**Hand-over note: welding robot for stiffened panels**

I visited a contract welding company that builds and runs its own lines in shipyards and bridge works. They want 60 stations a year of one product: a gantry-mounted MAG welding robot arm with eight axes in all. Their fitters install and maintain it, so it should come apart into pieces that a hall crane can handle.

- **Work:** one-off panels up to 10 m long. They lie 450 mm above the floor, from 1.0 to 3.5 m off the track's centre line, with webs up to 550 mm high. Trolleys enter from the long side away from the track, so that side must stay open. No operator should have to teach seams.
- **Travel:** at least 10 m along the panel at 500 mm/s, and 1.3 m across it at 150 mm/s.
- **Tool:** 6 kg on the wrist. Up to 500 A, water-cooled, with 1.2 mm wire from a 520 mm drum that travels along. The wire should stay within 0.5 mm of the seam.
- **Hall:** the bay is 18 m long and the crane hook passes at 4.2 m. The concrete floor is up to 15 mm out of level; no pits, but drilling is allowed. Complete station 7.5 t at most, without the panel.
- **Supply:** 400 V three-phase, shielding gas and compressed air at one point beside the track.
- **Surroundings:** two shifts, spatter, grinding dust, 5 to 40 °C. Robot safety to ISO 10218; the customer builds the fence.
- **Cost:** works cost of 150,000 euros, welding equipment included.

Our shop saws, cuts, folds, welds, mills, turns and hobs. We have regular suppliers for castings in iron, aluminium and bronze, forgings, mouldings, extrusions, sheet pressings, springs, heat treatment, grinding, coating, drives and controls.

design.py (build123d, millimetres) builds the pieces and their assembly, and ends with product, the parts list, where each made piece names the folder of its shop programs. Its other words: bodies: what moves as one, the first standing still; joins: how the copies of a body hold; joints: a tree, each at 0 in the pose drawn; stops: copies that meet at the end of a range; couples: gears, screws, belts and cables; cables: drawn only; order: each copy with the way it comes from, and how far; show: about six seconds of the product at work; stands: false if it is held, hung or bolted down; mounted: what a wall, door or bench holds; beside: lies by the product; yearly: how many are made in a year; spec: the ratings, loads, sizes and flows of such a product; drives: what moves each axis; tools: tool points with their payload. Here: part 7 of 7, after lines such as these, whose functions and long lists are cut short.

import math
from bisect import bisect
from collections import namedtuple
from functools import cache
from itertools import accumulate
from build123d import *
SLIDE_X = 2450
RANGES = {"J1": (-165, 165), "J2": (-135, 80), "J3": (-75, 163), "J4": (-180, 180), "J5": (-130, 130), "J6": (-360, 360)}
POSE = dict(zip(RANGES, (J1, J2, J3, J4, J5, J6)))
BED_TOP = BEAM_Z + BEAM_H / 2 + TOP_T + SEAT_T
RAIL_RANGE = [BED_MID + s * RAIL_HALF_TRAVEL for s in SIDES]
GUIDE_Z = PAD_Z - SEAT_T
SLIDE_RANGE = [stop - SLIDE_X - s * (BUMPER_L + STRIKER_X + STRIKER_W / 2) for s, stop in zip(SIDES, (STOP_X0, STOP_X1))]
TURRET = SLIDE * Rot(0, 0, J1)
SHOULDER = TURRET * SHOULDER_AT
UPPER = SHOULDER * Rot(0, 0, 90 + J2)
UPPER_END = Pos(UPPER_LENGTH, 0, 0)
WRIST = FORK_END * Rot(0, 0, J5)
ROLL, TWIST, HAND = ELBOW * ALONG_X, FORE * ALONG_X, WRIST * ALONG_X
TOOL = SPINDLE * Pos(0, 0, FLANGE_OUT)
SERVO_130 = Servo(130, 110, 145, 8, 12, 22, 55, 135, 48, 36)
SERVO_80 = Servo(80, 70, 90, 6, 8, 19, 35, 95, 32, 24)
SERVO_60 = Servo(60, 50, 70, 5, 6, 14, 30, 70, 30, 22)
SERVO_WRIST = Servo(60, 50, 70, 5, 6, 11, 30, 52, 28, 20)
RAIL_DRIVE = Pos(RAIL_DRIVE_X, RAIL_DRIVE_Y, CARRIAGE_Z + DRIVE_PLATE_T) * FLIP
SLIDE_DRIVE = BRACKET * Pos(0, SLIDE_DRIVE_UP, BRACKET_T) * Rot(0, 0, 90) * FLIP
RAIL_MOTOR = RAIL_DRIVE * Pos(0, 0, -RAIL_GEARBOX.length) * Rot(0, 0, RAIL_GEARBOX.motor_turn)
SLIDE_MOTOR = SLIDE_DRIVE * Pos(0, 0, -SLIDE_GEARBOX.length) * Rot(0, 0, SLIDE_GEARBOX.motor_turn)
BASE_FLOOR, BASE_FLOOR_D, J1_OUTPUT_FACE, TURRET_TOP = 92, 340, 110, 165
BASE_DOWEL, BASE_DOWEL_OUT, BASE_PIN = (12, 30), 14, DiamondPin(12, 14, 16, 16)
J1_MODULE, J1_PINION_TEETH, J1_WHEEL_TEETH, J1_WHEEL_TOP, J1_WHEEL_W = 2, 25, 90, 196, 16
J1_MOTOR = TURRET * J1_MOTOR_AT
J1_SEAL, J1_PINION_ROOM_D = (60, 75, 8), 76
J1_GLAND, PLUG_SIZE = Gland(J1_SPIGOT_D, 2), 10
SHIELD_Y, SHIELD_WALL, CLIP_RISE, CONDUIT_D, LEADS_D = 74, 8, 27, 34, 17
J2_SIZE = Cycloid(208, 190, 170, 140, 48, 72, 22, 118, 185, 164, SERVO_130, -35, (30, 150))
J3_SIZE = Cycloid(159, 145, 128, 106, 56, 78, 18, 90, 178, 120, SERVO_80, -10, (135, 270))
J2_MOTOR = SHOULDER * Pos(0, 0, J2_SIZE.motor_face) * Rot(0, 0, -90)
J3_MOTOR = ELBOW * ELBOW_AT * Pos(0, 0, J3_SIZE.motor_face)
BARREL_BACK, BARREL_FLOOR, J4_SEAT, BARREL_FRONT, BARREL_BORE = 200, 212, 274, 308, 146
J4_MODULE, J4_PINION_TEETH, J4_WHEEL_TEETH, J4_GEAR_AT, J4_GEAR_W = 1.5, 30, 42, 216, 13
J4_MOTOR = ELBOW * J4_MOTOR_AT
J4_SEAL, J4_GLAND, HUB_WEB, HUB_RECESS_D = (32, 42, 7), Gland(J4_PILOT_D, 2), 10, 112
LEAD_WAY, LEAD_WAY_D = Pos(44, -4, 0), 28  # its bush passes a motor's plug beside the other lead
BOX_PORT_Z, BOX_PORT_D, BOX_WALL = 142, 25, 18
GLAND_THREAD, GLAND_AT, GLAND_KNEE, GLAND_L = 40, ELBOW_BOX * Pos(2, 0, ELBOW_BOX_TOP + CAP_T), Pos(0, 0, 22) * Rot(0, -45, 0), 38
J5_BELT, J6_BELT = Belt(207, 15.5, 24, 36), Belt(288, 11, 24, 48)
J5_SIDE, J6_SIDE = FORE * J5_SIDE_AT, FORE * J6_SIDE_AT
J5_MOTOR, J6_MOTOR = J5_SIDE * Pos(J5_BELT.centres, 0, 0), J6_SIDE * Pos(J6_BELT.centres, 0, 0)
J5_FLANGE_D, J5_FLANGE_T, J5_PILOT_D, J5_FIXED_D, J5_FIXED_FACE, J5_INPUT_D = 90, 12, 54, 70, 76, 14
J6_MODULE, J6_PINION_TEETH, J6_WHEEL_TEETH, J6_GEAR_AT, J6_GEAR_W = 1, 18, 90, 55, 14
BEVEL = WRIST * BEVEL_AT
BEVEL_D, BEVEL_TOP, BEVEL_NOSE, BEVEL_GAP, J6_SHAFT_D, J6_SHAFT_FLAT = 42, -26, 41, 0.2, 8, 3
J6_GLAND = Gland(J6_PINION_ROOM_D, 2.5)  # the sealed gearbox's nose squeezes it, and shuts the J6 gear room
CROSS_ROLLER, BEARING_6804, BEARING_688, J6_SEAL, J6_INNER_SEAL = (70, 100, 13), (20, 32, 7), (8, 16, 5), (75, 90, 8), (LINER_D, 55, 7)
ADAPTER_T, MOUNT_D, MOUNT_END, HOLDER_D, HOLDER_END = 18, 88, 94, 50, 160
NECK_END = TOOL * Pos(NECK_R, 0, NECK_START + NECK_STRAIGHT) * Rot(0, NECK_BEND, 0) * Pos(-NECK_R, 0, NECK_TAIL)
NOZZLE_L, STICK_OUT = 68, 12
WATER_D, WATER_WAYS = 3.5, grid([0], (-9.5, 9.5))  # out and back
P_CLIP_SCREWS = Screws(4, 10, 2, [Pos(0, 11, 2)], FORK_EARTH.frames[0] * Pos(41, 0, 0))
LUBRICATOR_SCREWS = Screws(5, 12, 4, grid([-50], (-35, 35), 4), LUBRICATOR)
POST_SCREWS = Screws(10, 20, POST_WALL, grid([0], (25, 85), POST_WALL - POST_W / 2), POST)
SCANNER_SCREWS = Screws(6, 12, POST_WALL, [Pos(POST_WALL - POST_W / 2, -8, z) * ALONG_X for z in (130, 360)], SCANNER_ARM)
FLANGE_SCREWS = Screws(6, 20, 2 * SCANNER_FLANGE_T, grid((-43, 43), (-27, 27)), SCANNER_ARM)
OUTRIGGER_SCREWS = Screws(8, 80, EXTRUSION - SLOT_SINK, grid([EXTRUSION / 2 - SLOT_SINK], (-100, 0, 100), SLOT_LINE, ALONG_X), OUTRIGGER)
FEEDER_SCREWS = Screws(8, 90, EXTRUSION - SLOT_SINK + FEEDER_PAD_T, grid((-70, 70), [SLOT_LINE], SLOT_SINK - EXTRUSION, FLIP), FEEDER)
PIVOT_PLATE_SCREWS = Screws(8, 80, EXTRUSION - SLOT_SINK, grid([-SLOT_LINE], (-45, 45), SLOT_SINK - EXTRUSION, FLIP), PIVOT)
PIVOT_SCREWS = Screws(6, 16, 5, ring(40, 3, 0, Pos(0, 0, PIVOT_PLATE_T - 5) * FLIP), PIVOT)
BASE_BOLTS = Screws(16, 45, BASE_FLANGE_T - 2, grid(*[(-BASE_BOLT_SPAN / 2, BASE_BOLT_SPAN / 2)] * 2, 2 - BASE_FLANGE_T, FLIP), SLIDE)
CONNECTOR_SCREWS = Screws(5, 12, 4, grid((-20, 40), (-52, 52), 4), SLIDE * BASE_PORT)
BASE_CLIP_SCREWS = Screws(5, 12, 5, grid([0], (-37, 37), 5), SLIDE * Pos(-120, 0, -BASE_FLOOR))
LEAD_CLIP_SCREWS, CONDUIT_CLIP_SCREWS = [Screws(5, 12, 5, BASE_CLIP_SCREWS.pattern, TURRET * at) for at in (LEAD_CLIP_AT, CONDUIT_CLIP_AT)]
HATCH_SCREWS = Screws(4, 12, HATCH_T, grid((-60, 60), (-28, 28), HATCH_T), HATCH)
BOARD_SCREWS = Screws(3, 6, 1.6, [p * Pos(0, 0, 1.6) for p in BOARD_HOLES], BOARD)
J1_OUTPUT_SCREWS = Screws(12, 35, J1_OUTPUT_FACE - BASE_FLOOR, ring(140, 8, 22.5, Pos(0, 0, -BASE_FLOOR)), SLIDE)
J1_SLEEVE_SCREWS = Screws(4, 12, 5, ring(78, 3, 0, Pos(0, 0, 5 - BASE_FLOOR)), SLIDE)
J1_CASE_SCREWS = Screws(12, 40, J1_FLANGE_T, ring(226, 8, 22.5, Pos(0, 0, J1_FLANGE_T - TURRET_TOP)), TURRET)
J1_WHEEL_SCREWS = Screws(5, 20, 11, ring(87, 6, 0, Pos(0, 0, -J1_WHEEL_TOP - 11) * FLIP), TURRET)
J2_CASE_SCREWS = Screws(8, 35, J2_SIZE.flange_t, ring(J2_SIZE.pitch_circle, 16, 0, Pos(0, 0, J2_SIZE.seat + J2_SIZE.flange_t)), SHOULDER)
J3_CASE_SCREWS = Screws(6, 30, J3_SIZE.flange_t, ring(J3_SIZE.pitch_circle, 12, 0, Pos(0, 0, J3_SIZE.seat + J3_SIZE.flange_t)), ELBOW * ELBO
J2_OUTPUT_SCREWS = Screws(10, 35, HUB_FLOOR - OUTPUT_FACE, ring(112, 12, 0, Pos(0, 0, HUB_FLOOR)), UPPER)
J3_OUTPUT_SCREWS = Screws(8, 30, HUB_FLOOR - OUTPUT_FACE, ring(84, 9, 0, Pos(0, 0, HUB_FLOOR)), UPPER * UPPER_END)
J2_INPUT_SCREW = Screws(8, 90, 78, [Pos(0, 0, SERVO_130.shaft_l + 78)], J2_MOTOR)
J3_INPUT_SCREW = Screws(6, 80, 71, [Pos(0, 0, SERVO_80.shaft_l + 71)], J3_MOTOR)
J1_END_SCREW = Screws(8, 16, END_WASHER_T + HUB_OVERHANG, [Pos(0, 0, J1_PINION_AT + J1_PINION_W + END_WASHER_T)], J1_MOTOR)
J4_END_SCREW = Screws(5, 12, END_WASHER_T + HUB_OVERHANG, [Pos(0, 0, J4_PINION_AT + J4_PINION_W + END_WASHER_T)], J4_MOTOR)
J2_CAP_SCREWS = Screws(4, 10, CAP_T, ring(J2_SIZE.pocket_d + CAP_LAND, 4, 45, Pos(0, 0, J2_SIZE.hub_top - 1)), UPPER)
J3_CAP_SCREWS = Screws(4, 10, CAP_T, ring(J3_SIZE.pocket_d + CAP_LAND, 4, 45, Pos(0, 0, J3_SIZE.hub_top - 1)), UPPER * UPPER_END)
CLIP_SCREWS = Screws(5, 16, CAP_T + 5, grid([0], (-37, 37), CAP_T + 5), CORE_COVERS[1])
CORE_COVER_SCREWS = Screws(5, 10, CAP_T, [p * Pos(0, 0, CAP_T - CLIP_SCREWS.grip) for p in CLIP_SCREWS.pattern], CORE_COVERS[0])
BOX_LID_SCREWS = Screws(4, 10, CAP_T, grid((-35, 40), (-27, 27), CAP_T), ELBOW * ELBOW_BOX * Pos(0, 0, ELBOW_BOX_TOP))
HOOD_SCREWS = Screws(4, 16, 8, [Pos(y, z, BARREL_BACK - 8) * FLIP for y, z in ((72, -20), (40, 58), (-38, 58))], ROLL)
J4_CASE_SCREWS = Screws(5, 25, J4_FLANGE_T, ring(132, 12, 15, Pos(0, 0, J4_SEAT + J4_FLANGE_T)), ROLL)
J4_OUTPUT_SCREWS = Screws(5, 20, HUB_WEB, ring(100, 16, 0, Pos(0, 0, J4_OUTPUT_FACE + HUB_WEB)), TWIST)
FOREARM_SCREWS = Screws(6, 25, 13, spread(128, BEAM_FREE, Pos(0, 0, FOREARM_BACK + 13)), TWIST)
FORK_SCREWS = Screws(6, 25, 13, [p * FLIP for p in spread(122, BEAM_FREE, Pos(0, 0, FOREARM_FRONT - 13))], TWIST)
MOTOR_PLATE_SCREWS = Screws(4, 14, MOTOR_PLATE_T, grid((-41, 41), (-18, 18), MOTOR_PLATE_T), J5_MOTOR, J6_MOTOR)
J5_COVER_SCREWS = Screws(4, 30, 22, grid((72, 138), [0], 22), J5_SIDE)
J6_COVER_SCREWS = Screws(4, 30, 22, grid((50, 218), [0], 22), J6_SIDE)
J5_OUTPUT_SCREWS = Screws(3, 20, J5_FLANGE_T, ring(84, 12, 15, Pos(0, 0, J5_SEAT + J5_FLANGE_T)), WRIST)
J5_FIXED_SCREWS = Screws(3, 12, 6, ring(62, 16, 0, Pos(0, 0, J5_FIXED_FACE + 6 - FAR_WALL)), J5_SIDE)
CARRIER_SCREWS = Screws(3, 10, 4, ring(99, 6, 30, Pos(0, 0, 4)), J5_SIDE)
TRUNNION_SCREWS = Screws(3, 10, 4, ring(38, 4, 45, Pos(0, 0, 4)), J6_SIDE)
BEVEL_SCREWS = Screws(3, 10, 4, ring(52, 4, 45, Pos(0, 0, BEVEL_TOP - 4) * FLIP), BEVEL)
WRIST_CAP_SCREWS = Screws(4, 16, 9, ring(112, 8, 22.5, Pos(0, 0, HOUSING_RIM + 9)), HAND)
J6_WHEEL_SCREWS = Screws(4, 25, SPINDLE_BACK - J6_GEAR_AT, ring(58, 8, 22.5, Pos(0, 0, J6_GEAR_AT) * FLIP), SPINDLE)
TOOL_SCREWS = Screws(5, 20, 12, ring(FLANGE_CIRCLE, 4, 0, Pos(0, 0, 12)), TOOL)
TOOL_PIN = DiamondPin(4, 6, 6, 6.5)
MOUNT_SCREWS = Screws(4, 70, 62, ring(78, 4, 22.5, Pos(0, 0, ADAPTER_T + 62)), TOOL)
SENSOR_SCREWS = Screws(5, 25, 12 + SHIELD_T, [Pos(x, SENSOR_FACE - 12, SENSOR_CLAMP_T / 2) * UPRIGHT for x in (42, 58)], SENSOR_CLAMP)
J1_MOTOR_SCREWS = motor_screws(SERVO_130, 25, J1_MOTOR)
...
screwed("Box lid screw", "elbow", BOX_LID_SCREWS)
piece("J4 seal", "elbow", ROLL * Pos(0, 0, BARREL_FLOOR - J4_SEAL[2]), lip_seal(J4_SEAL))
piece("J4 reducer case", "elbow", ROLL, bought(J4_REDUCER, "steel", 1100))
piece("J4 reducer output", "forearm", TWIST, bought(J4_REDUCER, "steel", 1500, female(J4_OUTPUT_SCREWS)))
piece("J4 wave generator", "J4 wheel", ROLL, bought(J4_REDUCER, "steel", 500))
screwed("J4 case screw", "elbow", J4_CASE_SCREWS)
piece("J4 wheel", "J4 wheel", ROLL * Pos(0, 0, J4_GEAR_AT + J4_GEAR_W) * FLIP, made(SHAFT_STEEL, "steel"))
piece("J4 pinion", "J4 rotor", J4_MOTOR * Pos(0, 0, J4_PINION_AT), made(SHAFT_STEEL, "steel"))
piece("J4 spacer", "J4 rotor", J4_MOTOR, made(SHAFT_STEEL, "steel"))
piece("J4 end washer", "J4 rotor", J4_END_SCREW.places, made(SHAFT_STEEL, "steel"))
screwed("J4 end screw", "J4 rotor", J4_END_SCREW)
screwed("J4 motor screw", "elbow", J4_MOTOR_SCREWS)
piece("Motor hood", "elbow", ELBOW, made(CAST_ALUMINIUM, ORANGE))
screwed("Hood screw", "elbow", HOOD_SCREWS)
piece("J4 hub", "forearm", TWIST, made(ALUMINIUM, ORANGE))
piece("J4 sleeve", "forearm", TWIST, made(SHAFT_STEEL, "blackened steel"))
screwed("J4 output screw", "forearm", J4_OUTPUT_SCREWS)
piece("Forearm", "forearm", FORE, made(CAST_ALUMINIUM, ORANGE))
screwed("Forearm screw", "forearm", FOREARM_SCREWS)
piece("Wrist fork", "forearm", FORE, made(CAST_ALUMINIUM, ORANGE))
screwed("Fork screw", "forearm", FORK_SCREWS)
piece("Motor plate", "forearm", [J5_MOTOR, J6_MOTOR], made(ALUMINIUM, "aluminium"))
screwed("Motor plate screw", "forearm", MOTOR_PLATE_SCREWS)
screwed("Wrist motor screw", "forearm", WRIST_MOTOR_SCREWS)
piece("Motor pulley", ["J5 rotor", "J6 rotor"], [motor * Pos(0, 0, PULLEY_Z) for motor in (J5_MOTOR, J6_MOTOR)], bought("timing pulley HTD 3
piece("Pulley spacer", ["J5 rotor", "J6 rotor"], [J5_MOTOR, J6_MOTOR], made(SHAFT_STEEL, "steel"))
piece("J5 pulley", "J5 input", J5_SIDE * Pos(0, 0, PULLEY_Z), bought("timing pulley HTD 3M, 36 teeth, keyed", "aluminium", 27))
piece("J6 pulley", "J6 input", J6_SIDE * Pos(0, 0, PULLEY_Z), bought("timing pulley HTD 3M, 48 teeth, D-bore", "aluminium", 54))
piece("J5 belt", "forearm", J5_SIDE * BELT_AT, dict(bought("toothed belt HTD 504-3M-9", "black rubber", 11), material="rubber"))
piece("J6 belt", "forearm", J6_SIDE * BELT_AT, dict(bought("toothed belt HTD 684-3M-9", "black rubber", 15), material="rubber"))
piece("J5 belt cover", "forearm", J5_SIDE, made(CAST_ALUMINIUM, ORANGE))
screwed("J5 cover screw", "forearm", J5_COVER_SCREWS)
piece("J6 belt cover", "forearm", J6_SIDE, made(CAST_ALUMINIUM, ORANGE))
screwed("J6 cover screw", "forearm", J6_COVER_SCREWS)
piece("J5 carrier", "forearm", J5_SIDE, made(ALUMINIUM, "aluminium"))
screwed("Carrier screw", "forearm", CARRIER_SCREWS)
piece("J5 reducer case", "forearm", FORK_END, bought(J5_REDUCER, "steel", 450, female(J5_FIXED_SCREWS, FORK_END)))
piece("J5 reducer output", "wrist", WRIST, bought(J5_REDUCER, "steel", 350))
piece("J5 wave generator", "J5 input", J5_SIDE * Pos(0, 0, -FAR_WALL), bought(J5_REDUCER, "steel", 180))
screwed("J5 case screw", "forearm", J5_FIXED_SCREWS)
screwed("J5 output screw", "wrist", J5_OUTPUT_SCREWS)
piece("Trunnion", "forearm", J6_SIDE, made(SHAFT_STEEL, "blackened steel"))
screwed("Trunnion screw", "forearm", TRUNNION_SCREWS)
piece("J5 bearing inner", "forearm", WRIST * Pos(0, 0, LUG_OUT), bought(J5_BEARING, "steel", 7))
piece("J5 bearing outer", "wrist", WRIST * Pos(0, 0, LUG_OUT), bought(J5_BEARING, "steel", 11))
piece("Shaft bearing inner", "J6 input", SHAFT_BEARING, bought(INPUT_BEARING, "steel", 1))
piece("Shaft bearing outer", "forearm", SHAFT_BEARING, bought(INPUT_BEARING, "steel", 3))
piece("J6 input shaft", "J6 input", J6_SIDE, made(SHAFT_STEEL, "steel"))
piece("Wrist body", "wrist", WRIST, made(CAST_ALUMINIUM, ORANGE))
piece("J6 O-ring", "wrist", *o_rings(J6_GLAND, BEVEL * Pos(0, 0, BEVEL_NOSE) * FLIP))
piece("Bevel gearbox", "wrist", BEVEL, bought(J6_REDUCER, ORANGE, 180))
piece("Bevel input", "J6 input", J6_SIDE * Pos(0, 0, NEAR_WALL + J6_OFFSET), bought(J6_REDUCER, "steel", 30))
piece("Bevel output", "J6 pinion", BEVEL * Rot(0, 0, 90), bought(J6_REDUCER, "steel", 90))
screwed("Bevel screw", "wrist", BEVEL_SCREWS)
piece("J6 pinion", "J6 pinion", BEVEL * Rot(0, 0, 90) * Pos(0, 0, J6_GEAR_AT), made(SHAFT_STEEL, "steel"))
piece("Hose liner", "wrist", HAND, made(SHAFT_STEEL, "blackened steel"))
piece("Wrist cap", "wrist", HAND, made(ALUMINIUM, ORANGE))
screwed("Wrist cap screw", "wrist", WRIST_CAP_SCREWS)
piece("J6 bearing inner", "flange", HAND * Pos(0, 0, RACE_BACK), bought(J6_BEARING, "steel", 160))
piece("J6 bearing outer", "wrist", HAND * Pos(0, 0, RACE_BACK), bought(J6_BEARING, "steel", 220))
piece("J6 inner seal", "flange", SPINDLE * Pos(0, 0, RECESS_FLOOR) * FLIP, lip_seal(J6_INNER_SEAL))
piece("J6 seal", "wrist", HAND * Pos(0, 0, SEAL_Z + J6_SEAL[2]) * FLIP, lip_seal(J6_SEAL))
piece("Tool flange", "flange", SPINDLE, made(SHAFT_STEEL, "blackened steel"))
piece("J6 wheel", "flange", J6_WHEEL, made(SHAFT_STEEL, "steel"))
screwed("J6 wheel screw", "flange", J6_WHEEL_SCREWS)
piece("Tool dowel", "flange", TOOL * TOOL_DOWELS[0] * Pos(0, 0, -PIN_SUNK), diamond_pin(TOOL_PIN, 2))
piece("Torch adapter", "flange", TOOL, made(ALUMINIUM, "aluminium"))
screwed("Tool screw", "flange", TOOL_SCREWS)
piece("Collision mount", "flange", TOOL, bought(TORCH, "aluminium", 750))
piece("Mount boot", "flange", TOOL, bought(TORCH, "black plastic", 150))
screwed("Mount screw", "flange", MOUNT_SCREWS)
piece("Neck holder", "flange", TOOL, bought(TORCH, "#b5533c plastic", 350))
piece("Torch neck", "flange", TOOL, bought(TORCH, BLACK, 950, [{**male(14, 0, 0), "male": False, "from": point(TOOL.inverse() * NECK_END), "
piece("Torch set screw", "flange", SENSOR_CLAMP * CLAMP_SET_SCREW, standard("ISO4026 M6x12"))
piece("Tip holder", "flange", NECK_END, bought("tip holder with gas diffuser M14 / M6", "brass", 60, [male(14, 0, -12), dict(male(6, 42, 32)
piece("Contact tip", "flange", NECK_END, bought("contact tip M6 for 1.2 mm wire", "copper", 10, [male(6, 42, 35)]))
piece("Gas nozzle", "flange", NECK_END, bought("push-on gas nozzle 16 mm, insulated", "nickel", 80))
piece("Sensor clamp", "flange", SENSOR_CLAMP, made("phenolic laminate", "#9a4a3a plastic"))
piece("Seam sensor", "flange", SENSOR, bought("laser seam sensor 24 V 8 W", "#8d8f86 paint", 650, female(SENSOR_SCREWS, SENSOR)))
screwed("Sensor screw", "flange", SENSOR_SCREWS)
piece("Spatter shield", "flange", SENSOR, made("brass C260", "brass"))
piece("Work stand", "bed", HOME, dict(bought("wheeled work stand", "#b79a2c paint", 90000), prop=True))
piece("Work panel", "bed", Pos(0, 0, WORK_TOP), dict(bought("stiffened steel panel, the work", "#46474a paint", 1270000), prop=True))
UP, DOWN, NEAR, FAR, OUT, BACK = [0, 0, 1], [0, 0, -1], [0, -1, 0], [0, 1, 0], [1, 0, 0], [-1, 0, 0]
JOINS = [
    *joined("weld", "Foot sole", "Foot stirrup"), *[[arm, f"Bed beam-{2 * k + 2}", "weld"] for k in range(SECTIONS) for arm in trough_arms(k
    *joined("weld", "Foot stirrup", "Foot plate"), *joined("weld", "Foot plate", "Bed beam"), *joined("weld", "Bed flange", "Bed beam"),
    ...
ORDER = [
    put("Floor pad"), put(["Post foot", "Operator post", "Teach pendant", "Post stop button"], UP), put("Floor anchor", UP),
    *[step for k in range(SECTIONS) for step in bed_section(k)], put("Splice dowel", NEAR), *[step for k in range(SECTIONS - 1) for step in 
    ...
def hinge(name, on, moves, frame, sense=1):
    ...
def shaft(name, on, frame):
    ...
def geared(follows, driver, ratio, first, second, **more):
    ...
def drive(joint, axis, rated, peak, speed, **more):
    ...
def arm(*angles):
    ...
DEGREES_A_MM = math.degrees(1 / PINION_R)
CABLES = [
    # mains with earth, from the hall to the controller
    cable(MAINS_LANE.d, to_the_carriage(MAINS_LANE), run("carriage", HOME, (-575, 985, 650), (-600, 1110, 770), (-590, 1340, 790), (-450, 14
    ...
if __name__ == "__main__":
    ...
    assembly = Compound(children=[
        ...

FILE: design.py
        *[at * make_oil_tank() for at in AT["Oil tank"]],  # Oil tank
        *[at * make_screw(LUBRICATOR_SCREWS.size, LUBRICATOR_SCREWS.length) for at in AT["Lubricator screw"]],  # Lubricator screw
        *[at * make_scanner_post() for at in AT["Scanner post"]],  # Scanner post
        *[at * make_scanner_arm() for at in AT["Scanner arm"]],  # Scanner arm
        *[at * make_scanner_flange() for at in AT["Scanner flange"]],  # Scanner flange
        *[at * make_screw(FLANGE_SCREWS.size, FLANGE_SCREWS.length) for at in AT["Scanner flange screw"]],  # Scanner flange screw
        *[at * make_nut(FLANGE_SCREWS.size, 10, 5.2) for at in AT["Scanner flange nut"]],  # Scanner flange nut
        *[at * make_screw(POST_SCREWS.size, POST_SCREWS.length) for at in AT["Post screw"]],  # Post screw
        *[at * make_scanner() for at in AT["Scanner"]],  # Scanner
        *[at * make_scanner_laser() for at in AT["Scanner laser"]],  # Scanner laser
        *[at * make_scanner_lamp() for at in AT["Scanner lamp"]],  # Scanner lamp
        *[at * make_screw(SCANNER_SCREWS.size, SCANNER_SCREWS.length) for at in AT["Scanner screw"]],  # Scanner screw
        *[at * make_outrigger() for at in AT["Outrigger"]],  # Outrigger
        *[at * make_screw(OUTRIGGER_SCREWS.size, OUTRIGGER_SCREWS.length) for at in AT["Outrigger screw"]],  # Outrigger screw
        *[at * make_feeder_pad() for at in AT["Feeder pad"]],  # Feeder pad
        *[at * make_wire_feeder() for at in AT["Wire feeder"]],  # Wire feeder
        *[at * make_screw(FEEDER_SCREWS.size, FEEDER_SCREWS.length) for at in AT["Feeder screw"]],  # Feeder screw
        *[at * make_pivot_plate() for at in AT["Pivot plate"]],  # Pivot plate
        *[at * make_screw(PIVOT_PLATE_SCREWS.size, PIVOT_PLATE_SCREWS.length) for at in AT["Pivot plate screw"]],  # Pivot plate screw
        *[at * make_pole_pivot() for at in AT["Pole pivot"]],  # Pole pivot
        *[at * make_screw(PIVOT_SCREWS.size, PIVOT_SCREWS.length) for at in AT["Pivot screw"]],  # Pivot screw
        *[at * make_hose_pole() for at in AT["Hose pole"]],  # Hose pole
        *[at * make_pole_stay() for at in AT["Pole stay"]],  # Pole stay
        *[at * make_stay_clamp() for at in AT["Stay clamp"]],  # Stay clamp
        *[at * make_set_screw(6, 8) for at in AT["Pole set screw"]],  # Pole set screw
        *[at * make_balancer() for at in AT["Balancer"]],  # Balancer

        *[at * make_rope_stop() for at in AT["Rope stop"]],  # Rope stop
        *[at * make_arm_base() for at in AT["Arm base"]],  # Arm base
        *[at * make_dowel(*BASE_DOWEL) for at in AT["Base dowel"]],  # Base dowel
        *[at * make_diamond_pin(BASE_PIN) for at in AT["Base diamond pin"]],  # Base diamond pin
        *[at * make_screw(BASE_BOLTS.size, BASE_BOLTS.length) for at in AT["Base bolt"]],  # Base bolt
        *[at * make_base_connector() for at in AT["Base connector"]],  # Base connector
        *[at * make_screw(CONNECTOR_SCREWS.size, CONNECTOR_SCREWS.length) for at in AT["Connector screw"]],  # Connector screw
        *[at * make_board_hatch() for at in AT["Board hatch"]],  # Board hatch
        *[at * make_screw(HATCH_SCREWS.size, HATCH_SCREWS.length) for at in AT["Hatch screw"]],  # Hatch screw
        *[at * make_standoff() for at in AT["Standoff"]],  # Standoff
        *[at * make_encoder_board() for at in AT["Encoder board"]],  # Encoder board
        *[at * make_screw(BOARD_SCREWS.size, BOARD_SCREWS.length) for at in AT["Board screw"]],  # Board screw
        *[at * make_j1_sleeve() for at in AT["J1 sleeve"]],  # J1 sleeve
        *[at * make_screw(J1_SLEEVE_SCREWS.size, J1_SLEEVE_SCREWS.length) for at in AT["J1 sleeve screw"]],  # J1 sleeve screw
        *[at * make_j1_reducer_shaft() for at in AT["J1 reducer shaft"]],  # J1 reducer shaft
        *[at * make_j1_reducer_case() for at in AT["J1 reducer case"]],  # J1 reducer case
        *[at * make_j1_reducer_input() for at in AT["J1 reducer input"]],  # J1 reducer input
        *[at * make_screw(J1_OUTPUT_SCREWS.size, J1_OUTPUT_SCREWS.length) for at in AT["J1 output screw"]],  # J1 output screw
        *[at * make_screw(J1_CASE_SCREWS.size, J1_CASE_SCREWS.length) for at in AT["J1 case screw"]],  # J1 case screw
        *[at * make_j1_wheel() for at in AT["J1 wheel"]],  # J1 wheel
        *[at * make_screw(J1_WHEEL_SCREWS.size, J1_WHEEL_SCREWS.length) for at in AT["J1 wheel screw"]],  # J1 wheel screw
        *[at * make_j1_pinion() for at in AT["J1 pinion"]],  # J1 pinion
        *[at * make_j1_spacer() for at in AT["J1 spacer"]],  # J1 spacer
        *[at * make_j1_end_washer() for at in AT["J1 end washer"]],  # J1 end washer
        *[at * make_screw(J1_END_SCREW.size, J1_END_SCREW.length) for at in AT["J1 end screw"]],  # J1 end screw
        *[at * make_j1_bearing_ring(False) for at in AT["J1 bearing inner"]],  # J1 bearing inner
        *[at * make_j1_bearing_ring(True) for at in AT["J1 bearing outer"]],  # J1 bearing outer
        *[at * make_grease_outlet() for at in AT["Grease outlet"]],  # Grease outlet
        *[at * make_grease_relief() for at in AT["Grease relief"]],  # Grease relief
        *[at * make_stop_pin() for at in AT["Stop pin"]],  # Stop pin
        *[at * make_lip_seal(J1_SEAL) for at in AT["J1 seal"]],  # J1 seal
        *[at * make_turret() for at in AT["Turret"]],  # Turret
        *[at * make_o_ring(J1_GLAND) for at in AT["J1 O-ring"]],  # J1 O-ring
        *[at * make_o_ring(cycloid_gland(J2_SIZE)) for at in AT["J2 O-ring"]],  # J2 O-ring
        *[at * make_o_ring(motor_gland(SERVO_130)) for at in AT["Large pilot O-ring"]],  # Large pilot O-ring
        *[at * make_set_screw(PLUG_SIZE, 10) for at in AT["Grease screw"]],  # Grease screw
        *[at * make_grease_nipple() for at in AT["Grease nipple"]],  # Grease nipple
        *[at * make_clip(LEADS_D) for at in AT["Lead clip"]],  # Lead clip
        *[at * make_screw(LEAD_CLIP_SCREWS.size, LEAD_CLIP_SCREWS.length) for at in AT["Lead clip screw"]],  # Lead clip screw
        *[at * make_screw(CONDUIT_CLIP_SCREWS.size, CONDUIT_CLIP_SCREWS.length) for at in AT["Conduit clip screw"]],  # Conduit clip screw
        *[at * make_stator(SERVO_130) for at in AT["J1 stator"]],  # J1 stator
        *[at * make_rotor(SERVO_130) for at in AT["J1 rotor"]],  # J1 rotor
        *[at * make_brake(SERVO_130) for at in AT["J1 brake"]],  # J1 brake
        *[at * make_encoder(SERVO_130) for at in AT["J1 encoder"]],  # J1 encoder
        *[at * make_motor_plug() for at in AT["J1 motor plug"]],  # J1 motor plug
        *[at * make_screw(J1_MOTOR_SCREWS.size, J1_MOTOR_SCREWS.length) for at in AT["J1 motor screw"]],  # J1 motor screw
        *[at * make_cycloid_case(J2_SIZE, J2_CASE_SCREWS) for at in AT["J2 reducer case"]],  # J2 reducer case
        *[at * make_cycloid_output(J2_SIZE, J2_OUTPUT_SCREWS) for at in AT["J2 reducer output"]],  # J2 reducer output
        *[at * make_cycloid_input(J2_SIZE) for at in AT["J2 input gear"]],  # J2 input gear
        *[at * make_screw(J2_INPUT_SCREW.size, J2_INPUT_SCREW.length) for at in AT["J2 input screw"]],  # J2 input screw
        *[at * make_screw(J2_CASE_SCREWS.size, J2_CASE_SCREWS.length) for at in AT["J2 case screw"]],  # J2 case screw
        *[at * make_stator(SERVO_130) for at in AT["J2 stator"]],  # J2 stator
        *[at * make_rotor(SERVO_130) for at in AT["J2 rotor"]],  # J2 rotor
        *[at * make_brake(SERVO_130) for at in AT["J2 brake"]],  # J2 brake
        *[at * make_encoder(SERVO_130) for at in AT["J2 encoder"]],  # J2 encoder
        *[at * make_motor_plug() for at in AT["J2 motor plug"]],  # J2 motor plug
        *[at * make_screw(J2_MOTOR_SCREWS.size, J2_MOTOR_SCREWS.length) for at in AT["J2 motor screw"]],  # J2 motor screw
        *[at * make_upper_arm() for at in AT["Upper arm"]],  # Upper arm
        *[at * make_screw(J2_OUTPUT_SCREWS.size, J2_OUTPUT_SCREWS.length) for at in AT["J2 output screw"]],  # J2 output screw
        *[at * make_screw(J3_OUTPUT_SCREWS.size, J3_OUTPUT_SCREWS.length) for at in AT["J3 output screw"]],  # J3 output screw
        *[at * make_shoulder_cap() for at in AT["Shoulder cap"]],  # Shoulder cap
        *[at * make_screw(J2_CAP_SCREWS.size, J2_CAP_SCREWS.length) for at in AT["Shoulder cap screw"]],  # Shoulder cap screw
        *[at * make_elbow_cap() for at in AT["Elbow cap"]],  # Elbow cap
        *[at * make_screw(J3_CAP_SCREWS.size, J3_CAP_SCREWS.length) for at in AT["Elbow cap screw"]],  # Elbow cap screw
        *[at * make_core_cover() for at in AT["Core cover"]],  # Core cover
        *[at * make_screw(CORE_COVER_SCREWS.size, CORE_COVER_SCREWS.length) for at in AT["Core cover screw"]],  # Core cover screw
        *[at * make_clip(CONDUIT_D) for at in AT["Harness clip"]],  # Harness clip
        *[at * make_screw(BASE_CLIP_SCREWS.size, BASE_CLIP_SCREWS.length) for at in AT["Base clip screw"]],  # Base clip screw
        *[at * make_screw(CLIP_SCREWS.size, CLIP_SCREWS.length) for at in AT["Clip screw"]],  # Clip screw
        *[at * make_cycloid_case(J3_SIZE, J3_CASE_SCREWS) for at in AT["J3 reducer case"]],  # J3 reducer case
        *[at * make_cycloid_output(J3_SIZE, J3_OUTPUT_SCREWS) for at in AT["J3 reducer output"]],  # J3 reducer output
        *[at * make_cycloid_input(J3_SIZE) for at in AT["J3 input gear"]],  # J3 input gear
        *[at * make_screw(J3_INPUT_SCREW.size, J3_INPUT_SCREW.length) for at in AT["J3 input screw"]],  # J3 input screw
        *[at * make_screw(J3_CASE_SCREWS.size, J3_CASE_SCREWS.length) for at in AT["J3 case screw"]],  # J3 case screw
        *[at * make_elbow_housing() for at in AT["Elbow housing"]],  # Elbow housing
        *[at * make_o_ring(cycloid_gland(J3_SIZE)) for at in AT["J3 O-ring"]],  # J3 O-ring
        *[at * make_o_ring(motor_gland(SERVO_80)) for at in AT["J3 pilot O-ring"]],  # J3 pilot O-ring
        *[at * make_o_ring(J4_GLAND) for at in AT["J4 O-ring"]],  # J4 O-ring
        *[at * make_o_ring(motor_gland(SERVO_60)) for at in AT["J4 pilot O-ring"]],  # J4 pilot O-ring
        *[at * make_stator(SERVO_80) for at in AT["J3 stator"]],  # J3 stator
        *[at * make_rotor(SERVO_80) for at in AT["J3 rotor"]],  # J3 rotor
        *[at * make_brake(SERVO_80) for at in AT["J3 brake"]],  # J3 brake
        *[at * make_encoder(SERVO_80) for at in AT["J3 encoder"]],  # J3 encoder
        *[at * make_motor_plug() for at in AT["J3 motor plug"]],  # J3 motor plug
        *[at * make_screw(J3_MOTOR_SCREWS.size, J3_MOTOR_SCREWS.length) for at in AT["J3 motor screw"]],  # J3 motor screw
        *[at * make_box_lid() for at in AT["Box lid"]],  # Box lid
        *[at * make_grommet(HOOD_PORT_D, 14) for at in AT["Hood grommet"]],  # Hood grommet
        *[at * make_grommet(LEAD_WAY_D, 13.5) for at in AT["Forearm grommet"]],  # Forearm grommet
        *[at * make_p_clip() for at in AT["P-clip"]],  # P-clip
        *[at * make_screw(P_CLIP_SCREWS.size, P_CLIP_SCREWS.length) for at in AT["P-clip screw"]],  # P-clip screw
        *[at * make_grommet(BOX_PORT_D, BOX_WALL) for at in AT["Box grommet"]],  # Box grommet
        *[at * make_conduit_gland() for at in AT["Conduit gland"]],  # Conduit gland
        *[at * make_nut(GLAND_THREAD, 46, 6) for at in AT["Gland nut"]],  # Gland nut
        *[at * make_screw(BOX_LID_SCREWS.size, BOX_LID_SCREWS.length) for at in AT["Box lid screw"]],  # Box lid screw
        *[at * make_lip_seal(J4_SEAL) for at in AT["J4 seal"]],  # J4 seal
        *[at * make_j4_reducer_case() for at in AT["J4 reducer case"]],  # J4 reducer case
        *[at * make_j4_reducer_output() for at in AT["J4 reducer output"]],  # J4 reducer output
        *[at * make_j4_wave_generator() for at in AT["J4 wave generator"]],  # J4 wave generator
        *[at * make_screw(J4_CASE_SCREWS.size, J4_CASE_SCREWS.length) for at in AT["J4 case screw"]],  # J4 case screw
        *[at * make_j4_wheel() for at in AT["J4 wheel"]],  # J4 wheel
        *[at * make_j4_pinion() for at in AT["J4 pinion"]],  # J4 pinion
        *[at * make_j4_spacer() for at in AT["J4 spacer"]],  # J4 spacer
        *[at * make_j4_end_washer() for at in AT["J4 end washer"]],  # J4 end washer
        *[at * make_screw(J4_END_SCREW.size, J4_END_SCREW.length) for at in AT["J4 end screw"]],  # J4 end screw
        *[at * make_stator(SERVO_60) for at in AT["J4 stator"]],  # J4 stator
        *[at * make_rotor(SERVO_60) for at in AT["J4 rotor"]],  # J4 rotor
        *[at * make_brake(SERVO_60) for at in AT["J4 brake"]],  # J4 brake
        *[at * make_encoder(SERVO_60) for at in AT["J4 encoder"]],  # J4 encoder
        *[at * make_tail_plug() for at in AT["J4 motor plug"]],  # J4 motor plug
        *[at * make_screw(J4_MOTOR_SCREWS.size, J4_MOTOR_SCREWS.length) for at in AT["J4 motor screw"]],  # J4 motor screw
        *[at * make_motor_hood() for at in AT["Motor hood"]],  # Motor hood
        *[at * make_screw(HOOD_SCREWS.size, HOOD_SCREWS.length) for at in AT["Hood screw"]],  # Hood screw
        *[at * make_j4_hub() for at in AT["J4 hub"]],  # J4 hub
        *[at * make_j4_sleeve() for at in AT["J4 sleeve"]],  # J4 sleeve
        *[at * make_screw(J4_OUTPUT_SCREWS.size, J4_OUTPUT_SCREWS.length) for at in AT["J4 output screw"]],  # J4 output screw
        *[at * make_forearm() for at in AT["Forearm"]],  # Forearm
        *[at * make_screw(FOREARM_SCREWS.size, FOREARM_SCREWS.length) for at in AT["Forearm screw"]],  # Forearm screw
        *[at * make_wrist_fork() for at in AT["Wrist fork"]],  # Wrist fork
        *[at * make_screw(FORK_SCREWS.size, FORK_SCREWS.length) for at in AT["Fork screw"]],  # Fork screw
        *[at * make_motor_plate() for at in AT["Motor plate"]],  # Motor plate
        *[at * make_screw(MOTOR_PLATE_SCREWS.size, MOTOR_PLATE_SCREWS.length) for at in AT["Motor plate screw"]],  # Motor plate screw
        *[at * make_stator(SERVO_WRIST) for at in AT["J5 stator"]],  # J5 stator
        *[at * make_rotor(SERVO_WRIST) for at in AT["J5 rotor"]],  # J5 rotor
        *[at * make_brake(SERVO_WRIST) for at in AT["J5 brake"]],  # J5 brake
        *[at * make_encoder(SERVO_WRIST) for at in AT["J5 encoder"]],  # J5 encoder
        *[at * make_tail_plug() for at in AT["J5 motor plug"]],  # J5 motor plug
        *[at * make_stator(SERVO_WRIST) for at in AT["J6 stator"]],  # J6 stator
        *[at * make_rotor(SERVO_WRIST) for at in AT["J6 rotor"]],  # J6 rotor
        *[at * make_brake(SERVO_WRIST) for at in AT["J6 brake"]],  # J6 brake
        *[at * make_encoder(SERVO_WRIST) for at in AT["J6 encoder"]],  # J6 encoder
        *[at * make_tail_plug() for at in AT["J6 motor plug"]],  # J6 motor plug
        *[at * make_screw(WRIST_MOTOR_SCREWS.size, WRIST_MOTOR_SCREWS.length) for at in AT["Wrist motor screw"]],  # Wrist motor screw
        *[at * make_pulley(J5_BELT.small, SERVO_WRIST.shaft) for at in AT["Motor pulley"]],  # Motor pulley
        *[at * make_pulley_spacer() for at in AT["Pulley spacer"]],  # Pulley spacer
        *[at * make_pulley(J5_BELT.large, J5_INPUT_D) for at in AT["J5 pulley"]],  # J5 pulley
        *[at * make_pulley(J6_BELT.large, J6_SHAFT_D) for at in AT["J6 pulley"]],  # J6 pulley
        *[at * make_belt(J5_BELT) for at in AT["J5 belt"]],  # J5 belt
        *[at * make_belt(J6_BELT) for at in AT["J6 belt"]],  # J6 belt
        *[at * make_j5_belt_cover() for at in AT["J5 belt cover"]],  # J5 belt cover
        *[at * make_screw(J5_COVER_SCREWS.size, J5_COVER_SCREWS.length) for at in AT["J5 cover screw"]],  # J5 cover screw
        *[at * make_j6_belt_cover() for at in AT["J6 belt cover"]],  # J6 belt cover
        *[at * make_screw(J6_COVER_SCREWS.size, J6_COVER_SCREWS.length) for at in AT["J6 cover screw"]],  # J6 cover screw
        *[at * make_j5_carrier() for at in AT["J5 carrier"]],  # J5 carrier
        *[at * make_screw(CARRIER_SCREWS.size, CARRIER_SCREWS.length) for at in AT["Carrier screw"]],  # Carrier screw
        *[at * make_j5_reducer_case() for at in AT["J5 reducer case"]],  # J5 reducer case
        *[at * make_j5_reducer_output() for at in AT["J5 reducer output"]],  # J5 reducer output
        *[at * make_j5_wave_generator() for at in AT["J5 wave generator"]],  # J5 wave generator
        *[at * make_screw(J5_FIXED_SCREWS.size, J5_FIXED_SCREWS.length) for at in AT["J5 case screw"]],  # J5 case screw
        *[at * make_screw(J5_OUTPUT_SCREWS.size, J5_OUTPUT_SCREWS.length) for at in AT["J5 output screw"]],  # J5 output screw
        *[at * make_trunnion() for at in AT["Trunnion"]],  # Trunnion
        *[at * make_screw(TRUNNION_SCREWS.size, TRUNNION_SCREWS.length) for at in AT["Trunnion screw"]],  # Trunnion screw
        *[at * make_bearing_ring(BEARING_6804, False) for at in AT["J5 bearing inner"]],  # J5 bearing inner
        *[at * make_bearing_ring(BEARING_6804, True) for at in AT["J5 bearing outer"]],  # J5 bearing outer
        *[at * make_bearing_ring(BEARING_688, False) for at in AT["Shaft bearing inner"]],  # Shaft bearing inner
        *[at * make_bearing_ring(BEARING_688, True) for at in AT["Shaft bearing outer"]],  # Shaft bearing outer
        *[at * make_j6_input_shaft() for at in AT["J6 input shaft"]],  # J6 input shaft
        *[at * make_wrist_body() for at in AT["Wrist body"]],  # Wrist body
        *[at * make_o_ring(J6_GLAND) for at in AT["J6 O-ring"]],  # J6 O-ring
        *[at * make_bevel_gearbox() for at in AT["Bevel gearbox"]],  # Bevel gearbox
        *[at * make_bevel_input() for at in AT["Bevel input"]],  # Bevel input
        *[at * make_bevel_output() for at in AT["Bevel output"]],  # Bevel output
        *[at * make_screw(BEVEL_SCREWS.size, BEVEL_SCREWS.length) for at in AT["Bevel screw"]],  # Bevel screw
        *[at * make_j6_pinion() for at in AT["J6 pinion"]],  # J6 pinion
        *[at * make_hose_liner() for at in AT["Hose liner"]],  # Hose liner
        *[at * make_wrist_cap() for at in AT["Wrist cap"]],  # Wrist cap
        *[at * make_screw(WRIST_CAP_SCREWS.size, WRIST_CAP_SCREWS.length) for at in AT["Wrist cap screw"]],  # Wrist cap screw
        *[at * make_bearing_ring(CROSS_ROLLER, False) for at in AT["J6 bearing inner"]],  # J6 bearing inner
        *[at * make_bearing_ring(CROSS_ROLLER, True) for at in AT["J6 bearing outer"]],  # J6 bearing outer
        *[at * make_lip_seal(J6_SEAL) for at in AT["J6 seal"]],  # J6 seal
        *[at * make_lip_seal(J6_INNER_SEAL) for at in AT["J6 inner seal"]],  # J6 inner seal
        *[at * make_tool_flange() for at in AT["Tool flange"]],  # Tool flange
        *[at * make_j6_wheel() for at in AT["J6 wheel"]],  # J6 wheel
        *[at * make_screw(J6_WHEEL_SCREWS.size, J6_WHEEL_SCREWS.length) for at in AT["J6 wheel screw"]],  # J6 wheel screw
        *[at * make_diamond_pin(TOOL_PIN) for at in AT["Tool dowel"]],  # Tool dowel
        *[at * make_torch_adapter() for at in AT["Torch adapter"]],  # Torch adapter
        *[at * make_screw(TOOL_SCREWS.size, TOOL_SCREWS.length) for at in AT["Tool screw"]],  # Tool screw
        *[at * make_collision_mount() for at in AT["Collision mount"]],  # Collision mount
        *[at * make_mount_boot() for at in AT["Mount boot"]],  # Mount boot
        *[at * make_screw(MOUNT_SCREWS.size, MOUNT_SCREWS.length) for at in AT["Mount screw"]],  # Mount screw
        *[at * make_neck_holder() for at in AT["Neck holder"]],  # Neck holder
        *[at * make_torch_neck() for at in AT["Torch neck"]],  # Torch neck
        *[at * make_set_screw(6, 12) for at in AT["Torch set screw"]],  # Torch set screw
        *[at * make_tip_holder() for at in AT["Tip holder"]],  # Tip holder
        *[at * make_contact_tip() for at in AT["Contact tip"]],  # Contact tip
        *[at * make_gas_nozzle() for at in AT["Gas nozzle"]],  # Gas nozzle
        *[at * make_sensor_clamp() for at in AT["Sensor clamp"]],  # Sensor clamp
        *[at * make_seam_sensor() for at in AT["Seam sensor"]],  # Seam sensor
        *[at * make_screw(SENSOR_SCREWS.size, SENSOR_SCREWS.length) for at in AT["Sensor screw"]],  # Sensor screw
        *[at * make_spatter_shield() for at in AT["Spatter shield"]],  # Spatter shield
        *[at * make_work_stand() for at in AT["Work stand"]],  # Work stand
        *[at * make_work_panel() for at in AT["Work panel"]],  # Work panel
    ])

product = {
    "name": "Eight-axis cantilever welding robot",
    "yearly": 60,
    "pieces": PIECES,
    "bodies": BODIES,
    "joins": JOINS,
    "joints": [
        {"name": "rail", "type": "slide", "on": "bed", "moves": "carriage", "at": [0, 0, BED_TOP], "axis": FAR, "range": RAIL_RANGE},
        {"name": "slide", "type": "slide", "on": "carriage", "moves": "slide", "at": [SLIDE_X, 0, GUIDE_Z], "axis": OUT, "range": SLIDE_RANGE},
        hinge("J1", "slide", "turret", TURRET * Pos(0, 0, -TURRET_TOP)), hinge("J2", "turret", "upper arm", SHOULDER), hinge("J3", "upper arm", "elbow", UPPER * UPPER_END),
        hinge("J4", "elbow", "forearm", ROLL * Pos(0, 0, J4_SEAT)), hinge("J5", "forearm", "wrist", WRIST), hinge("J6", "wrist", "flange", TOOL),
        shaft("rail pinion", "carriage", RAIL_DRIVE), shaft("rail rotor", "carriage", RAIL_MOTOR), shaft("slide pinion", "slide", SLIDE_DRIVE), shaft("slide rotor", "slide", SLIDE_MOTOR),
        shaft("J1 wheel", "turret", J1_WHEEL), shaft("J1 rotor", "turret", J1_MOTOR), shaft("J2 rotor", "turret", J2_MOTOR), shaft("J3 rotor", "elbow", J3_MOTOR),
        shaft("J4 wheel", "elbow", ROLL * Pos(0, 0, J4_GEAR_AT)), shaft("J4 rotor", "elbow", J4_MOTOR), shaft("J5 input", "forearm", J5_SIDE), shaft("J5 rotor", "forearm", J5_MOTOR),
        shaft("J6 pinion", "wrist", BEVEL), shaft("J6 input", "forearm", J6_SIDE), shaft("J6 rotor", "forearm", J6_MOTOR)],
    "stops": [{"joint": "rail", "at": RAIL_RANGE[0], "between": ["Rail buffer-1", "End stop-1"]}, {"joint": "rail", "at": RAIL_RANGE[1], "between": ["Rail buffer-2", "End stop-2"]},
              {"joint": "slide", "at": SLIDE_RANGE[0], "between": ["Striker-1", "Slide buffer-1"]}, {"joint": "slide", "at": SLIDE_RANGE[1], "between": ["Striker-3", "Slide buffer-3"]},
              *[{"joint": joint, "at": end - POSE[joint], "between": [pin, lugs]}
                for joint, pin, lugs in zip(RANGES, copies("Stop pin"), ("Arm base-1", "Turret-1", "Elbow housing-1")) for end in RANGES[joint]]],
    "couples": [
        geared("rail pinion", "rail", DEGREES_A_MM, "Rack pinion-1", "Rail rack"), geared("rail rotor", "rail pinion", 20, "Rail gearbox sun", "Rail gearbox carrier", unit=True),
        geared("slide pinion", "slide", -DEGREES_A_MM, "Rack pinion-2", "Slide rack"), geared("slide rotor", "slide pinion", 40, "Slide gearbox sun", "Slide gearbox carrier", unit=True),
        geared("J1 wheel", "J1", 36.75, "J1 reducer input", "J1 reducer shaft", unit=True), geared("J1 rotor", "J1 wheel", -J1_WHEEL_TEETH / J1_PINION_TEETH, "J1 pinion", "J1 wheel"),
        geared("J2 rotor", "J2", 121, "J2 input gear", "J2 reducer output", unit=True), geared("J3 rotor", "J3", -126, "J3 input gear", "J3 reducer output", unit=True),
        geared("J4 wheel", "J4", -50, "J4 wave generator", "J4 reducer output", unit=True), geared("J4 rotor", "J4 wheel", -J4_WHEEL_TEETH / J4_PINION_TEETH, "J4 pinion", "J4 wheel"),
        geared("J5 input", "J5", -50, "J5 wave generator", "J5 reducer output", unit=True),
        {"follows": "J5 rotor", "drive": "J5 input", "between": ["Motor pulley-1", "J5 pulley-1"], "belt": "J5 belt-1"},
        geared("J6 pinion", "J6", -J6_WHEEL_TEETH / J6_PINION_TEETH, "J6 pinion", "J6 wheel"), geared("J6 input", "J6 pinion", 5, "Bevel input", "Bevel output", unit=True),
        {"follows": "J6 rotor", "drive": "J6 input", "between": ["Motor pulley-2", "J6 pulley-1"], "belt": "J6 belt-1"}],
    # Rated: the motor's torque times ratio and efficiency, or the reducer's rating if that is less; the rail's peak is limited to what its rack bears
    "drives": [drive("rail", "Rail", 9000, 15000, 500), drive("slide", "Slide", 4600, 11000, 150), drive("J1", "J1", 760, 2200, 180), drive("J2", "J2", 950, 2500, 180),
               drive("J3", "J3", 400, 1000, 200), drive("J4", "J4", 62, 185, 400), drive("J5", "J5", 33, 73, 400), drive("J6", "J6", 22, 50, 600, **{"with": "J5"})],
    "tools": [{"on": "Tool flange-1", "at": point(TOOL), "payload_kg": 6}],
    # Supply rails, all from the controller unless named:
    #   3 x 400 V, 50 A: the hall's mains, by cable 1, through the main switch and fuses to the controller (12 A) and the power source (32 A, cable 41)
    #   560 V DC link, 20 A: the rectifier behind two safety contactors, to the eight servo drives
    #   24 V, 10 A: brakes, scanner, lubricator, sensors, cleaner, operator's post and cabinet fans; 5 V, 2 A: encoders
    #   3.6 V, 0.07 mA: the encoder board's cell, which keeps the arm's turn counts for four years; rail and slide have theirs in the drive cabinet
    #   42 V, 5 A for the feeder (cable 7), and 14 to 39 V, 500 A at most for the arc: the power source, by cable 6 and the torch hose 27, and back from the work by cable 42
    # Motors, each with its earth core, and its encoder on the drive's serial input:
    #   rail: drive of 30 A peak, cables 2 (4 mm2) and 3; slide: 15 A, cable 5, the junction box, then 11 (1.5 mm2) and 12; their brakes are on their drives' 24 V outputs
    #   J1: 14 A, trunk 4, the base connector, then 14 (1.5 mm2) and 15; J2: 16 A, trunk 4, then 16 (1.5 mm2) and 17
    #   J3: 9 A, harness 19 and 20, the elbow's box, then 21 (1 mm2) and 22; J4: 4 A, then hybrid lead 23; J5 and J6: 2.5 A, then hybrid leads 24 and 25 (0.5 mm2)
    #   Each of the arm's brakes (0.3 to 0.8 A) has its own safe output, its own core in cables 18 and 46, and its own fuse and 33 V clamp on the encoder board;
    #   the pendant, or a button box on the board's service socket, frees one at a time without drive power. Lead 47 takes the board's cell to the encoders
    # Inputs and outputs: scanner (network) by 5 and 13; lubricator (relay) by 5; seam sensor (network) by 5 and 30; collision switch (safety input) by 5 and 31;
    #   limit sensors of slide (5 and 49) and rail (50); cleaner (relays) by 43; links between the cabinets 34 to 39; network 40. The fans are inside the cabinets
    # Earth: 51 to 54, 63 to 65. Gas: 57, 8, the feeder's valve, 27. Water: the cooler, 9, 27, the neck, 27, 10. Air: 58. Oil: 59, 60. Wire: 48, the feeder, 27, liner 66
    # Leads 26, 32, 33, 44, 45, 55 and 56 are spare, and carry nothing; 33, 44 and 55 cross a joint, and are untied before the axes run
    # Emergency stop, on two channels: the buttons on the operator's post (61), the pendant (62) and the controller's door, the pendant's enabling switch,
    #   and the gate of the cell's fence. It is of category 1: the drives brake to rest, the brakes close, and then both contactors open.
    #   The controller's safety unit watches the limits of all eight axes; J1 to J3, rail and slide have hard stops beyond them
    "cables": CABLES,
    "order": ORDER,
    "show": [{"move": {"rail": -1150, "slide": -800}, "seconds": 1.5},
             {"move": arm(12.9, -42.5, 43.3, 3.1, 2.6, 45.9), "seconds": 0.8},
             {"move": arm(10, -49.3, 69.3, 3.3, -16.6, 42.8), "seconds": 0.5},
             {"move": {"rail": 60}, "seconds": 2.5, "steady": True},
             {"move": arm(9.4, -45, 63, 10, -19, 79), "seconds": 0.3},
             {"move": arm(9.1, -42.1, 64.7, 16.4, -27.5, 115.9), "seconds": 0.3},
             {"move": {"slide": -400}, "seconds": 1.3, "steady": True},
             {"move": arm(3.3, -23.4, 12.8, 12.5, 9.9, 123.1), "seconds": 0.6},
             {"move": {"rail": 0, "slide": 0, **arm(0, 0, 0, 0, 0, 0)}, "seconds": 1}],
    "stands": False,
    "mounted": copies("Floor pad") + copies("Post foot") + copies("Floor anchor"),  # four M16 anchors in the hall's floor hold each plate
    "beside": ["Work stand-1", "Work panel-1"],
    "spec": {"grams": 6600000, "volts": 400,
             "flows": [{"of": "water", "bar": 3, "in": point(TOOL * WATER_WAYS[0], z=ADAPTER_T), "out": point(TOOL * WATER_WAYS[1], z=ADAPTER_T), "bore": 2.5},
                       {"of": "argon gas", "bar": 0.5, "in": point(TOOL, z=ADAPTER_T), "out": point(NECK_END, 5, 0, NOZZLE_L - 3), "bore": 2}]},
}
